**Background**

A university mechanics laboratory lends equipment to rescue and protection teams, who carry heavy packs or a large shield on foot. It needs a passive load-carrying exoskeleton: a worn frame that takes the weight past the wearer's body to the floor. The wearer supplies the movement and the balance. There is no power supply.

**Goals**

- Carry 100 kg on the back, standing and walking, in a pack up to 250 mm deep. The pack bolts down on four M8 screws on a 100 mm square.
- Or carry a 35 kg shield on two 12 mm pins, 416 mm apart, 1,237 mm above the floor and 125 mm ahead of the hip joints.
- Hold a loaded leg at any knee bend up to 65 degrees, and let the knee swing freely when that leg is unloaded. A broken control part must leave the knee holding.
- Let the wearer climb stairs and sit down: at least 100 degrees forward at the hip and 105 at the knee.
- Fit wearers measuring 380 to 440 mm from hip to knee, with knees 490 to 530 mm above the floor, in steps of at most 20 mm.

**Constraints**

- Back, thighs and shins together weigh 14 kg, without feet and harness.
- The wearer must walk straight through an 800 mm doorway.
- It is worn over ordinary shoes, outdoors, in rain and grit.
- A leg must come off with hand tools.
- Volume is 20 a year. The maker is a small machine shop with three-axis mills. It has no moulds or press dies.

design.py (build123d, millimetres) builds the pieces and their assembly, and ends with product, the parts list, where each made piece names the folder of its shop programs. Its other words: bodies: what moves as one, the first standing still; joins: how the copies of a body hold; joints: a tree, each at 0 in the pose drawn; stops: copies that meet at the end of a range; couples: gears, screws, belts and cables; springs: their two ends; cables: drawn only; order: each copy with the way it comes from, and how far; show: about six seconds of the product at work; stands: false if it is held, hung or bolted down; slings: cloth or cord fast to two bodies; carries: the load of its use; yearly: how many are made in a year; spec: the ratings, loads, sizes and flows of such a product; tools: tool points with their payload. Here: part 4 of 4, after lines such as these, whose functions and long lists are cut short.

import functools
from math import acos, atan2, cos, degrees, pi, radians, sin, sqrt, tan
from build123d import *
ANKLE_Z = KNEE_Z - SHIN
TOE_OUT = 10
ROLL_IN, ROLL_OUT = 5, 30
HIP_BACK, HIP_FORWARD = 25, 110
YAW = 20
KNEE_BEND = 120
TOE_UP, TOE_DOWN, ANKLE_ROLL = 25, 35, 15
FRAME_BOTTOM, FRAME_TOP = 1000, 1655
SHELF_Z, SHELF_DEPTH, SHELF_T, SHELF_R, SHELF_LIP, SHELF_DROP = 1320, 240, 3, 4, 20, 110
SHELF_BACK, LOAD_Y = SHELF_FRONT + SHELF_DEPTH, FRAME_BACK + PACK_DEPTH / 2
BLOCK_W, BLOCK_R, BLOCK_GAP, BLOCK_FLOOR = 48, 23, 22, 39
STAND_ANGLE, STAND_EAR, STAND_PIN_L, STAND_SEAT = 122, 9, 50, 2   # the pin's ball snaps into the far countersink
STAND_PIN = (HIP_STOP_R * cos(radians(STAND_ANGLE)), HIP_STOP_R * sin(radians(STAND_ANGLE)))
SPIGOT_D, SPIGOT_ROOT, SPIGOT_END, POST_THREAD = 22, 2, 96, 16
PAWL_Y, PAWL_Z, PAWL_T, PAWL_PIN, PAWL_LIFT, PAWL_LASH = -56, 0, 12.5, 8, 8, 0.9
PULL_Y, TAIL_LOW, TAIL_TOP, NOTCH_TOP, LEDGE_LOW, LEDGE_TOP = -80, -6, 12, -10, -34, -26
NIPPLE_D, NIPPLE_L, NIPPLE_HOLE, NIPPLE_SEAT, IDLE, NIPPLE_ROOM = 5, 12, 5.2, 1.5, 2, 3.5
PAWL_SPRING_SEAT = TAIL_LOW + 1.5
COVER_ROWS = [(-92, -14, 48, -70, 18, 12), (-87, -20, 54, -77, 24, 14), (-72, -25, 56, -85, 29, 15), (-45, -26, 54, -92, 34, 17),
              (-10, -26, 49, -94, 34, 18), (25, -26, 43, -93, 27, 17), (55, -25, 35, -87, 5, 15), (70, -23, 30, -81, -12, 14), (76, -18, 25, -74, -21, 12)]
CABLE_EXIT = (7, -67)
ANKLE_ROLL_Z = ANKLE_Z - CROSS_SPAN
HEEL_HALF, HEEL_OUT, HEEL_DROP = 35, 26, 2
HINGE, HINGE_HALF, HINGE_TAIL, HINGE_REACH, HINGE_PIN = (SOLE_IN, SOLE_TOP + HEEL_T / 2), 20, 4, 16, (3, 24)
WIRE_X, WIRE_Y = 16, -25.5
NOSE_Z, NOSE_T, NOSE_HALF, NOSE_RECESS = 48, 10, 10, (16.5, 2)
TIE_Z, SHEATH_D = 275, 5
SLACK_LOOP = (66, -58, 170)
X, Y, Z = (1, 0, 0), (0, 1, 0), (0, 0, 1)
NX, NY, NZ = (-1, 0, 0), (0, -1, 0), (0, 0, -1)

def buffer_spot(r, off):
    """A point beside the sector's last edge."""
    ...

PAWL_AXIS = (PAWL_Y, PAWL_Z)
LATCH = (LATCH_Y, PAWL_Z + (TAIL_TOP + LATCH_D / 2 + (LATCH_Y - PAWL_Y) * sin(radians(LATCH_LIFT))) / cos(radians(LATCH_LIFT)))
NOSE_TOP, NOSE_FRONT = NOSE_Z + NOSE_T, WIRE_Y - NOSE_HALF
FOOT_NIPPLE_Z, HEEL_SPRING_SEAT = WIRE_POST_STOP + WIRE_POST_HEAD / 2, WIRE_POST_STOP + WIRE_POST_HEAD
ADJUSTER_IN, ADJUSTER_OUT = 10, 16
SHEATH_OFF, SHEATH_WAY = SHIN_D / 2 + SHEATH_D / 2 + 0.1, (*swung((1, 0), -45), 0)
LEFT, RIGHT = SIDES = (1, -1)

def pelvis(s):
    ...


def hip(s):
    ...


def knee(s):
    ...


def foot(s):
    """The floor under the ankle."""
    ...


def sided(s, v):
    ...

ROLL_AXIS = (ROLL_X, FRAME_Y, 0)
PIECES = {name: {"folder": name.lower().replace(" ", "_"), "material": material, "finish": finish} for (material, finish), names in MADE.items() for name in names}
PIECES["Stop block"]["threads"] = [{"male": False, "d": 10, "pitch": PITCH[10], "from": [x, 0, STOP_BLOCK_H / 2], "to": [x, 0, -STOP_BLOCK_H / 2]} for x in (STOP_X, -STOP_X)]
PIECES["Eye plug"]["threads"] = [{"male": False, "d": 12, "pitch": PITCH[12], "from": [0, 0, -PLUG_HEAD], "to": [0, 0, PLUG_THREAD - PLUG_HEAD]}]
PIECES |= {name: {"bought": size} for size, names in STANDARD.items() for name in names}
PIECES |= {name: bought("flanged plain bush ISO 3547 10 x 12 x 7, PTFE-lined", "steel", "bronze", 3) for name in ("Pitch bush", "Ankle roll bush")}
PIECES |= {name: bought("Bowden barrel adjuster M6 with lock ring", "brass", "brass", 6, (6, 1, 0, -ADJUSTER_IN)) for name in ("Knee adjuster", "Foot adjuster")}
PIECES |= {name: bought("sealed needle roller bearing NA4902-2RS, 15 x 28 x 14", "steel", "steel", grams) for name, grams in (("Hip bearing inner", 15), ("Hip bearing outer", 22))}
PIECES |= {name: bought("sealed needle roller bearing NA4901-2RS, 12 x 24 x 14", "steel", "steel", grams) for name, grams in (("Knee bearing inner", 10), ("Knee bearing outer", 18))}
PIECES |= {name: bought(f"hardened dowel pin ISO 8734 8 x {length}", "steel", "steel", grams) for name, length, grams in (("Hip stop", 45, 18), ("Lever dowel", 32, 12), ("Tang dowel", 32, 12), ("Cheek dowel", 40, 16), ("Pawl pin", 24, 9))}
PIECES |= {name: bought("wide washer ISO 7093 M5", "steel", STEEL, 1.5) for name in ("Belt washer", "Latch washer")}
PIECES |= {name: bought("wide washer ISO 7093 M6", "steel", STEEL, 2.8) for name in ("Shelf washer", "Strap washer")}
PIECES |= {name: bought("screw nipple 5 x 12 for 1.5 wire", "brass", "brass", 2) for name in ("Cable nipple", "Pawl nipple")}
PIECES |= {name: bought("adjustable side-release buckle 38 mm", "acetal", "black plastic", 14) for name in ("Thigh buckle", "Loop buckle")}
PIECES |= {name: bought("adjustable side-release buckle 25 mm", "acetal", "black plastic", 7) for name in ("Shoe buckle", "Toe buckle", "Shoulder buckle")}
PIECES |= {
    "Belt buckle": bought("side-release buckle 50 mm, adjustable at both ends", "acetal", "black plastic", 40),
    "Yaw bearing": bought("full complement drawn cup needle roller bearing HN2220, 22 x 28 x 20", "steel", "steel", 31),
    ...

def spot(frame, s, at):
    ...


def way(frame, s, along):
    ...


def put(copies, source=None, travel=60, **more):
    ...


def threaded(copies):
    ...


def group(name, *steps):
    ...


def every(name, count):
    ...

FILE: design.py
def leg(s):
    """Bodies, joins, joints, springs, cables and the order of assembly of one side."""
    side, k = ("left", 1) if s == LEFT else ("right", 2)

    def one(name, second=False):
        return f"{name}-{k + 2 * second}"

    def ones(*names):
        return [one(name) for name in names]

    def some(name, count=2):
        return [f"{name}-{(k - 1) * count + n + 1}" for n in range(count)]

    def own(name):
        return f"{name} {side}-1"

    def b(name):
        return f"{side} {name}"

    def hinge(name, on, moves, frame, at, axis, limits, **more):
        """The axis is the left leg's; on the right it is mirrored so that a positive angle is the same movement."""
        return {"name": b(name), "type": "hinge", "on": on, "moves": moves, "at": spot(frame, s, at), "axis": [s * v for v in way(frame, s, axis)], **({"range": list(limits)} if limits else {}), **more}

    def slide(name, on, frame, at, axis, limits, **more):
        return {"name": b(name), "type": "slide", "on": on, "moves": b(name), "at": spot(frame, s, at), "axis": way(frame, s, axis), "range": list(limits), **more}

    def spring(name, frame, first, start, second, end):
        return {"copy": one(name), "from": [b(first), spot(frame, s, start)], "to": [b(second), spot(frame, s, end)]}

    def through(body, frame, at, along):
        return [b(body), spot(frame, s, at), way(frame, s, along)]

    out, inward, front, back = (way(knee, s, v) for v in (X, NX, NY, Y))
    outward, to_middle = sided(s, X), sided(s, NX)
    outer_cheek, inner_cheek = ones("Left cheek", "Right cheek")[::s]
    bracket, heel_plate, cuff, support = own("Ankle bracket"), own("Heel plate"), own("Cuff"), own("Shoulder support")
    released = {b("heel"): HEEL_DROP}
    hip_caps, knee_caps = ([f"Thrust cap-{first + 2 * k - n}" for n in (1, 0)] for first in (0, 4))
    bodies = {
        b("lever"): ones("Hip lever", "Hip block", "Hip stop") + some("Roll bush") + some("Lever dowel") + some("Lever bolt") + some("Lever nut") + some("Hip bearing outer"),
        b("stand pin"): ones("Stand pin"),
        b("post"): ones("Hip post", "Hip pin", "Yaw ring", "Yaw stop", "Yaw bush sleeve", "Post washer", "Post screw") + some("Hip bearing inner") + hip_caps + some("Hip screw"),
        b("thigh"): ones("Thigh tube", "Yaw sleeve", "Yaw seal", "Yaw bush", "Thigh clamp", "Thigh pinch screw", "Thigh lock bolt", "Thigh slider", "Thigh socket", "Ratchet head",
                         "Cuff block", "Cuff bolt", "Cuff nut", "Cuff screw", "Thigh strap", "Thigh buckle", "Cuff pad", "Knee pin") + [cuff] + knee_caps
        + [c for name in ("Yaw bearing", "Tang dowel", "Cuff washer", "Cuff rivet", "Knee bearing inner", "Knee screw") for c in some(name)],
        b("shin"): ones("Shin tube", "Left cheek", "Right cheek", "Knee spine", "Buffer", "Cheek bolt", "Cheek nut", "Pawl pin", "Pawl spring", "Inner pawl spring", "Knee adjuster", "Gaiter", "Shin socket", "Shin dowel", "Cable tie",
                        "Shin clamp", "Shin pinch screw", "Shin lock bolt", "Shin rod", "Ankle fork", "Fork dowel", "Ankle pin", "Ankle clip")
        + some("Knee bearing outer") + some("Cheek dowel") + some("Cheek screw", 4) + some("Outer cover screw", 3) + some("Inner cover screw", 3) + [own("Outer cover"), own("Inner cover")],
        b("pawl"): ones("Pawl"),
        b("nipple"): ones("Pawl nipple"),
        b("latch"): ones("Latch cam", "Latch washer", "Latch wave washer", "Latch clip"),
        b("cross"): ones("Ankle cross") + some("Pitch bush") + some("Ankle roll bush"),
        b("foot"): [bracket, heel_plate, one("Ankle pin", True), one("Ankle clip", True), one("Foot adjuster")] + some("Bracket screw"),
        b("sole"): ones("Sole plate", "Sole pad", "Tread", "Hinge block", "Wire post", "Wire post screw", "Cable nipple", "Heel spring", "Instep strap", "Shoe buckle", "Toe strap", "Toe buckle", "Heel strap")
        + some("Hinge pin") + some("Hinge screw"),
    }
    # Each screw that has no lock nut is set with medium thread locker, which is not listed as a join
    joins = [[one("Upright"), "Top bar-1", "weld"], [one("Upright"), "Shoulder beam-1", "weld"],   # TIG
             *[[c, one("Upright"), "press"] for c in (some("Long sleeve")[0], *some("Short sleeve"))], [some("Long sleeve")[1], "Shoulder beam-1", "press"],
             [one("Support cap"), support, "press"], [one("Plug dowel"), support, "press"], [one("Plug dowel"), one("Eye plug"), "press"],
             *[[c, one("Hip lever"), "press"] for c in some("Roll bush")], *[[c, one("Hip block"), "press"] for c in (*some("Hip bearing outer"), one("Hip stop"))],
             *[[c, one(name), "press"] for c in some("Lever dowel") for name in ("Hip block", "Hip lever")],
             [*ones("Yaw stop", "Hip post"), "press"], *[[c, one("Thigh tube"), "press"] for c in (*some("Yaw bearing"), *ones("Yaw seal", "Yaw bush"))],
             [*ones("Thigh clamp", "Thigh tube"), "clamp"], [*ones("Shin clamp", "Shin tube"), "clamp"],
             *[[c, one(name), "press"] for c in some("Tang dowel") for name in ("Thigh socket", "Ratchet head")],
             *[[c, one("Shin socket"), "press"] for c in some("Cheek dowel")], *[[c, cheek, "press"] for c, cheek in zip(some("Knee bearing outer"), (outer_cheek, inner_cheek))],
             *[[one("Pawl pin"), cheek, "press"] for cheek in (outer_cheek, inner_cheek)], [*ones("Buffer", "Knee spine"), "glue"],
             [*ones("Shin dowel", "Shin socket"), "press"], [*ones("Shin dowel", "Shin tube"), "press"], [*ones("Fork dowel", "Ankle fork"), "press"], [*ones("Fork dowel", "Shin rod"), "press"],
             [*ones("Cable tie", "Shin tube"), "tie"], *[[c, one("Ankle cross"), "press"] for c in some("Pitch bush") + some("Ankle roll bush")],
             *[[c, one("Hinge block"), "press"] for c in some("Hinge pin")],
             [*ones("Cable nipple", "Wire post"), "linked"],   # it turns in its hole, and the wire keeps it there
             *[[*ones(*names), "glue"] for names in (("Tread", "Sole plate"), ("Sole pad", "Sole plate"), ("Shoulder pad", "Shoulder pad cover"))],
             *[[one("Gaiter"), c, "glue"] for c in (own("Outer cover"), own("Inner cover"), one("Thigh socket"))],
             *[[*ones(name, "Sole plate"), "glue"] for name in ("Instep strap", "Toe strap")],
             *[[*ones(*names), "sew"] for names in (("Cuff pad", "Thigh strap"), ("Heel strap", "Instep strap"), ("Loop hanger", "Thigh loop"), ("Shoulder pad cover", "Shoulder strap"))],
             [own("Belt webbing"), "Belt shell-1", "sew"], [one("Loop hanger"), "Belt shell-1", "sew"],
             *[[*ones(*names), "sew"] for names in (("Thigh strap", "Thigh buckle"), ("Instep strap", "Shoe buckle"), ("Toe strap", "Toe buckle"), ("Thigh loop", "Loop buckle"), ("Shoulder strap", "Shoulder buckle"))]]
    # The sewn loops of the shoulder and lower straps are captive in their slots; the other ends of belt and lower straps are only drawn through their buckles, and held by the pull on them
    joints = [hinge("hip roll", "trunk", b("lever"), pelvis, ROLL_AXIS, NY, (-ROLL_IN, ROLL_OUT), holds_by="hand", lifted=True),
              hinge("hip pitch", b("lever"), b("post"), hip, (0, 0, 0), NX, (-HIP_BACK, HIP_FORWARD), holds_by="hand", after={b("stand pin"): STAND_PIN_L}, lifted=True),
              slide("stand pin", b("lever"), hip, (BLOCK_W / 2, *STAND_PIN), X, (0, STAND_PIN_L), comes_out=True),
              hinge("hip yaw", b("post"), b("thigh"), hip, (0, 0, -SPIGOT_END), Z, (-YAW - TOE_OUT, YAW - TOE_OUT), flexes=one("Yaw bush")),
              hinge("knee", b("thigh"), b("shin"), knee, (0, 0, 0), X, (0, KNEE_BEND), holds_by="hand", after=released, lifted=True),
              hinge("ankle pitch", b("shin"), b("cross"), foot, (0, 0, ANKLE_Z), X, (-TOE_UP, TOE_DOWN), holds_by="hand", lifted=True),
              hinge("ankle roll", b("cross"), b("foot"), foot, (0, 0, ANKLE_ROLL_Z), Y, (-ANKLE_ROLL, ANKLE_ROLL), holds_by="hand", lifted=True),
              hinge("heel", b("foot"), b("sole"), foot, (HINGE[0], 0, HINGE[1]), Y, (0, HEEL_DROP), holds_by="load", lifted=True),
              hinge("pawl", b("shin"), b("pawl"), knee, (0, *PAWL_AXIS), X, (0, PAWL_LIFT)),
              slide("nipple", b("pawl"), knee, (0, PULL_Y, NIPPLE_SEAT + IDLE), NZ, (-NIPPLE_ROOM, IDLE), holds_by="load"),
              hinge("latch", b("shin"), b("latch"), knee, (0, *LATCH), X, (), holds_by=[one("Latch washer"), inner_cheek], after=released)]
    stops = [{"joint": b(joint), "at": at, "between": copies} for joint, at, copies in (
        ("hip roll", -ROLL_IN, ones("Hip lever", "Stop screw")), ("hip roll", ROLL_OUT, [one("Hip lever"), some("Spacer sleeve", 3)[2]]),
        ("hip pitch", -HIP_BACK, ones("Hip post", "Hip stop")), ("hip pitch", HIP_FORWARD, ones("Hip post", "Hip stop")),
        ("hip yaw", -YAW - TOE_OUT, ones("Thigh tube", "Yaw stop")), ("hip yaw", YAW - TOE_OUT, ones("Thigh tube", "Yaw stop")),
        ("knee", 0, ones("Buffer", "Ratchet head")), ("knee", KNEE_BEND, [outer_cheek, one("Thigh socket")]),
        ("ankle pitch", -TOE_UP, ones("Ankle cross", "Ankle fork")), ("ankle pitch", TOE_DOWN, ones("Ankle cross", "Ankle fork")),
        ("ankle roll", -ANKLE_ROLL, [bracket, one("Ankle cross")]), ("ankle roll", ANKLE_ROLL, [bracket, one("Ankle cross")]),
        ("heel", 0, [one("Sole plate"), heel_plate]), ("heel", HEEL_DROP, [one("Wire post"), heel_plate]),
        ("nipple", -NIPPLE_ROOM, ones("Pawl nipple", "Pawl")), ("nipple", IDLE, ones("Pawl nipple", "Pawl")))]
    # Of the wire's 5.5 stroke the first 2 are the nipple's in its slot, the next 1.3 lift the pawl clear, and 2.2 are in hand for a settling sheath. Here the pawl follows evenly
    couples = [{"follows": b("pawl"), "drive": b("heel"), "ratio": PAWL_LIFT / HEEL_DROP, "cable": True}]
    springs = [spring("Pawl spring", knee, "shin", (0, PULL_Y, LEDGE_TOP), "pawl", (0, PULL_Y, PAWL_SPRING_SEAT)),
               spring("Inner pawl spring", knee, "shin", (0, PULL_Y, LEDGE_LOW + ADJUSTER_IN), "pawl", (0, PULL_Y, PAWL_SPRING_SEAT)),
               spring("Heel spring", foot, "sole", (WIRE_X, WIRE_Y, HEEL_SPRING_SEAT), "foot", (WIRE_X, WIRE_Y, NOSE_Z + NOSE_RECESS[1]))]
    tie = (SHEATH_OFF * SHEATH_WAY[0], SHEATH_OFF * SHEATH_WAY[1])
    route = [through("shin", knee, (0, PULL_Y, LEDGE_LOW - ADJUSTER_OUT + 7), NZ), through("shin", knee, (0, PULL_Y, LEDGE_LOW - ADJUSTER_OUT - 3), NZ),
             through("shin", knee, (*CABLE_EXIT, COVER_ROWS[0][0] + 1), (0.3, 0.55, -1)),
             through("shin", foot, (*tie, TIE_Z + 8), NZ), through("shin", foot, (*tie, TIE_Z - 4), NZ),
             through("shin", foot, SLACK_LOOP, NZ),
             through("foot", foot, (WIRE_X, WIRE_Y, NOSE_TOP + ADJUSTER_OUT + 3), NZ), through("foot", foot, (WIRE_X, WIRE_Y, NOSE_TOP + ADJUSTER_OUT - 7), NZ)]
    cables = [{"d": SHEATH_D, "finish": "black rubber", "through": route},
              # The wire ends in the nipple, which rides in the pawl; its end is listed on the pawl
              {"d": 1.5, "finish": "stainless steel", "through": [through("pawl", knee, (0, PULL_Y, NIPPLE_SEAT + IDLE - NIPPLE_D / 2), NZ), *route, through("sole", foot, (WIRE_X, WIRE_Y, FOOT_NIPPLE_Z + NIPPLE_D / 2), NZ)]}]

    def ends(name, first, second, travel=40):
        return [put(c, source, travel) for c, source in zip(some(name), (first, second))]

    outer_hip, inner_hip = zip(some("Hip bearing outer"), some("Hip bearing inner"))
    lever = group(b("lever"), put(one("Hip lever")), *ends("Roll bush", Y, NY), put(one("Roll pin"), Y), put(one("Hip block"), NY, 80), put(some("Lever dowel"), outward), put(some("Lever bolt"), to_middle), put(some("Lever nut"), outward, 20), put(one("Hip stop"), outward),
                  put(list(outer_hip), outward, 25), put(list(inner_hip), to_middle, 25))
    stay = group(b("stay"), put(one("Stay")), *[step for upper, source in ((False, NZ), (True, Z)) for step in (put(one("Stay lock nut", upper), source, 20), put(one("Stay end", upper), source, 30))])
    arm = group(b("support"), put(support), put(one("Eye plug"), NZ), put(one("Plug dowel"), NY, 30), put(one("Eye nut"), NZ, 20), put(one("Shield eye"), NZ, 40))
    outer_bearing, inner_bearing = zip(some("Knee bearing outer"), some("Knee bearing inner"))
    parts = [
        group(b("hip post"), put(one("Hip post")), put(one("Yaw ring"), NZ, 70), put(one("Yaw stop"), Y, 35)),
        group(b("knee head"), put(one("Ratchet head")), put(one("Thigh socket"), Z, 50), put(some("Tang dowel"), out, 40), put(one("Thigh slider"), Z, 70)),
        group(b("pawl"), put(one("Pawl")), put(one("Pawl nipple"), inward, 20), put(one("Pawl spring"), NZ, 30), put(one("Inner pawl spring"), NZ, 30)),
        group(b("spine"), put(one("Knee spine")), put(one("Buffer"), way(knee, s, (0, *buffer_spot(0, -1))), 15)),
        group(b("outer cheek"), put(outer_cheek), put(list(outer_bearing), out, 20), put(one("Pawl pin"), inward, 30)),
        group(b("inner cheek"), put(inner_cheek), put(list(inner_bearing), inward, 20)),
        group(b("shin"), put(one("Shin socket")), put(one("Shin tube"), NZ, 80), put(one("Shin dowel"), out, 40), put(some("Cheek dowel"), inward, 20)),
        group(b("cuff"), put(one("Thigh buckle")), threaded(one("Thigh strap")), put(cuff, out, 30), put(some("Cuff washer"), inward, 15), put(some("Cuff rivet"), out, 15), put(one("Cuff pad"), inward, 20)),
        group(b("sole"), put(one("Sole plate")), put(one("Sole pad"), Z, 15)),
        group(b("cross"), put(one("Ankle cross")), *ends("Pitch bush", out, inward, 20), *ends("Ankle roll bush", back, front, 20)),
        group(b("bracket"), put(bracket), put("@" + b("cross"), Z, 40), put(one("Ankle pin", True), back, 45), put(one("Ankle clip", True), Z, 9), put(one("Foot adjuster"), Z, 20)),
        group(b("foot"), put(heel_plate), put(one("Hinge block"), Z, 15), *ends("Hinge pin", back, front), put(one("Wire post"), Z, 20), put(one("Cable nipple"), front, 20), put(one("Heel spring"), Z, 15),
              put("@" + b("bracket"), Z, 30), put(some("Bracket screw"), NZ, 25), put("@" + b("sole"), NZ, 20), put(some("Hinge screw") + ones("Wire post screw"), NZ, 15),
              put(ones("Shoe buckle", "Toe buckle"), Z, 20), threaded(ones("Instep strap", "Toe strap")),
              put(one("Heel strap"), back, 170), put(one("Tread"), NZ, 20), put(one("Ankle fork"), Z, 40), put(one("Ankle pin"), inward, 45), put(one("Ankle clip"), front, 20),
              put(one("Shin rod"), Z, 30), put(one("Fork dowel"), out, 30)),
        group(b("leg"), put("@" + b("shin")), put("@" + b("outer cheek"), inward, 40), put("@" + b("spine"), inward, 40), put("@" + b("knee head"), inward, 50),
              put("@" + b("pawl"), inward, 40), put(one("Knee adjuster"), NZ, 20), put("@" + b("inner cheek"), inward, 30), put(some("Cheek screw", 4) + ones("Cheek bolt"), inward, 50), put(one("Cheek nut"), out, 20),
              put(one("Knee pin"), inward, 50), put(knee_caps[0], out, 20), put(knee_caps[1], inward, 20), *ends("Knee screw", out, inward, 20),
              put(one("Latch cam"), out, 45), put(one("Latch washer"), inward, 15), put(one("Latch wave washer"), inward, 15), put(one("Latch clip"), front, 15),
              put(own("Outer cover"), out, 80), put(some("Outer cover screw", 3), out, 60), put(own("Inner cover"), inward, 40), put(some("Inner cover screw", 3), inward, 25), put(one("Gaiter"), Z, 30),
              put(one("Cuff block"), inward, 20), put("@" + b("cuff"), inward, 30), put(ones("Cuff bolt", "Cuff screw"), inward, 55), put(one("Cuff nut"), out, 20),
              put(one("Shin clamp"), NZ, 55), put("@" + b("foot"), NZ, 130), put(one("Shin lock bolt"), back, 25), put(one("Shin pinch screw"), way(knee, s, (s, 0, 0)), 30),
              put(one("Cable tie"), in_place="tied"), put("@" + b("thigh"), Z, 110), put(one("Thigh lock bolt"), back, 20), put(one("Thigh pinch screw"), way(knee, s, (s, 0, 0)), 30)),
    ]
    # The yaw joint comes apart at one screw, which is tightened with the foot straight ahead: that is where the bush draws the leg back to
    parts.insert(1, group(b("thigh"), put(one("Thigh tube")), put(ones("Yaw bush", "Yaw bush sleeve"), Z, 80), put(some("Yaw bearing")[1], Z, 65), put(one("Yaw sleeve"), Z, 50), put(some("Yaw bearing")[0], Z, 40),
                          put(one("Yaw seal"), Z, 20), put("@" + b("hip post"), Z, 70), put(one("Post washer"), NZ, 150), put(one("Post screw"), NZ, 170), put(one("Thigh clamp"), NZ, 55)))
    hang = [put("@" + b("leg"), NY, 120), put(one("Hip pin"), outward), put(hip_caps[0], outward, 20), put(hip_caps[1], to_middle, 20), *ends("Hip screw", outward, to_middle, 20), put(one("Stand pin"), outward)]
    harness = [group(b("shoulder strap"), put(one("Strap anchor")), put(one("Shoulder buckle"), NY, 20), threaded(one("Shoulder strap")), put(one("Shoulder pad cover"), (0, 0.7, -0.7), 40), put(one("Shoulder pad"), (0, 0.7, -0.7), 40)),
               put("@" + b("shoulder strap"), NY)]
    return {"bodies": bodies, "joins": joins, "joints": joints, "stops": stops, "couples": couples, "springs": springs, "cables": cables, "slings": [[one("Gaiter"), b("shin"), b("thigh")]],
            "lever": [lever, put("@" + b("lever"), NY, 60)], "stay": [stay, put("@" + b("stay"), Y, 30)], "support": [arm, put("@" + b("support"), NY, 70)], "leg": parts + hang, "strap": harness}


LEGS = [leg(s) for s in SIDES]


def of_legs(key):
    return [item for side in LEGS for item in side[key]]


def by_side(name, count, source, travel):
    """One step for the copies of each side, from mirrored directions."""
    return [put(every(name, 2 * count)[k * count:(k + 1) * count], sided(s, source), travel) for k, s in enumerate(SIDES)]

def stride(swing, stance):
    """One laden step, with the stand pins in: the leg is unloaded, its knee unlocks, bends and straightens, and the load locks it again."""
    return [{"move": {f"{swing} heel": HEEL_DROP}, "seconds": 0.3},
            {"move": {f"{swing} hip pitch": 60, f"{swing} knee": 85, f"{swing} ankle pitch": -15, f"{swing} hip roll": 8, f"{swing} hip yaw": -10, f"{swing} ankle roll": 8, f"{stance} hip pitch": 0, f"{stance} ankle pitch": 0}, "seconds": 1.1},
            {"move": {f"{swing} hip pitch": 26, f"{swing} knee": 0, f"{swing} ankle pitch": 20, f"{swing} hip roll": 0, f"{swing} hip yaw": 0, f"{swing} ankle roll": 0}, "seconds": 0.9},
            {"move": {f"{swing} heel": 0}, "seconds": 0.3}]


product = {
    "name": "Passive load-carrying exoskeleton",
    "yearly": 20,
    "pieces": PIECES,
    "bodies": {"trunk": ["Upright-1"], **LEGS[0]["bodies"], **LEGS[1]["bodies"]},
    "joins": of_legs("joins") + [["Belt foam-1", "Belt shell-1", "glue"], ["Spare strap-1", "Belt shell-1", "sew"], ["Back pad-1", "Back pad cover-1", "glue"], ["Back pad cover-1", "Back panel-1", "glue"]],
    "joints": of_legs("joints"),
    "stops": of_legs("stops"),
    "couples": of_legs("couples"),
    "springs": of_legs("springs"),
    "slings": of_legs("slings"),
    # There is no supply rail, motor, encoder or board. Each foot's heel spring lifts its knee's pawl through one Bowden cable: 1.5 wire in a lined 5 sheath.
    "cables": of_legs("cables"),
    "order": [
        put("Shoulder beam-1"), *by_side("Upright", 1, X, 30), put("Top bar-1", Z, 30),
        put(every("Long sleeve", 4), NY, 50), *by_side("Short sleeve", 2, X, 30), put("Load shelf-1", Y, 70), *by_side("Shelf bolt", 2, NX, 40), *by_side("Shelf washer", 2, X, 20), *by_side("Shelf nut", 2, X, 20),
        *by_side("Corner angle", 1, NZ, 40), *by_side("Corner bolt", 1, X, 30), put(every("Corner bolt", 4)[2:], Y, 30), *by_side("Corner nut", 1, NX, 20), put(every("Corner nut", 4)[2:], NY, 20),
        put("Rear plate-1", NZ, 120), put(every("Lower stay bolt", 2), NY, 30), put(every("Spacer sleeve", 6), NY),
        group("roll stops", put("Stop block-1"), put(every("Stop nut", 2), Z, 20), put(every("Stop screw", 2), Z, 50)), put("@roll stops", NY),
        *of_legs("lever"), put("Front plate-1", NY, 20), put(every("Pelvis bolt", 6) + every("Stop block bolt", 2), NY, 70), put(every("Pelvis nut", 6) + every("Stop block nut", 2), Y, 20),
        *[put(every(name, 4)[k::2], source, 20) for name in ("Roll washer", "Roll screw") for k, source in enumerate((Y, NY))],
        put("Back panel-1", NY, 20), put("Cross bar-1", Y, 20), put(every("Bar bolt", 2), NY, 70), put(every("Bar nut", 2), Y, 20),
        *of_legs("stay"), put(["Stay nut-1", "Stay nut-3"], Y, 20),
        put(every("Upper strap washer", 2), NY, 20), *of_legs("strap"), put(every("Strap bolt", 2) + every("Upper stay bolt", 2), NY, 65),
        put(every("Strap washer", 2), Y, 20), put(every("Strap nut", 2) + ["Stay nut-2", "Stay nut-4"], Y, 20), threaded(every("Lower strap", 2)),
        *of_legs("support"), put(every("Support nut", 2), Y, 40), put(every("Support bolt", 2), NZ), put(every("Support cap", 2), Y, 20),
        group("back pad", put("Back pad cover-1"), put("Back pad-1", Z, 310)), put("@back pad", NY, 30),
        *of_legs("leg"),
        group("belt", put("Belt shell-1"), put("Belt foam-1", Z, 180), put("Belt buckle-1", NY, 20), threaded(["Belt webbing left-1", "Belt webbing right-1"]), put("Spare strap-1", NY, 20),
              *by_side("Loop hanger", 1, X, 20), put(every("Loop buckle", 2), NY, 20), threaded(every("Thigh loop", 2))),
        put("@belt", NY, 360), put(every("Belt washer", 4), NY, 20), put(every("Belt screw", 4), NY, 25),
    ],
    "show": stride("left", "right") + stride("right", "left") + [{"move": {f"{side} {joint}": 0 for side in ("left", "right") for joint in ("hip pitch", "ankle pitch")}, "seconds": 0.8}],
    "tools": [{"on": "Load shelf-1", "at": [0, LOAD_Y, SHELF_Z + SHELF_T], "payload_kg": 100}],
    "stands": False,                          # the wearer holds it upright
    "carries": [{"on": ["Load shelf-1"], "newtons": 1000}, {"on": every("Shield eye", 2), "newtons": 350}],
    "spec": {"grams": 14000, "size": [None, None, FRAME_TOP], "loads": [{"joint": f"{side} {joint}", "newton_metres": torque} for side in ("left", "right") for joint, torque in (("knee", 250), ("hip roll", 225), ("hip pitch", 290))]},
}
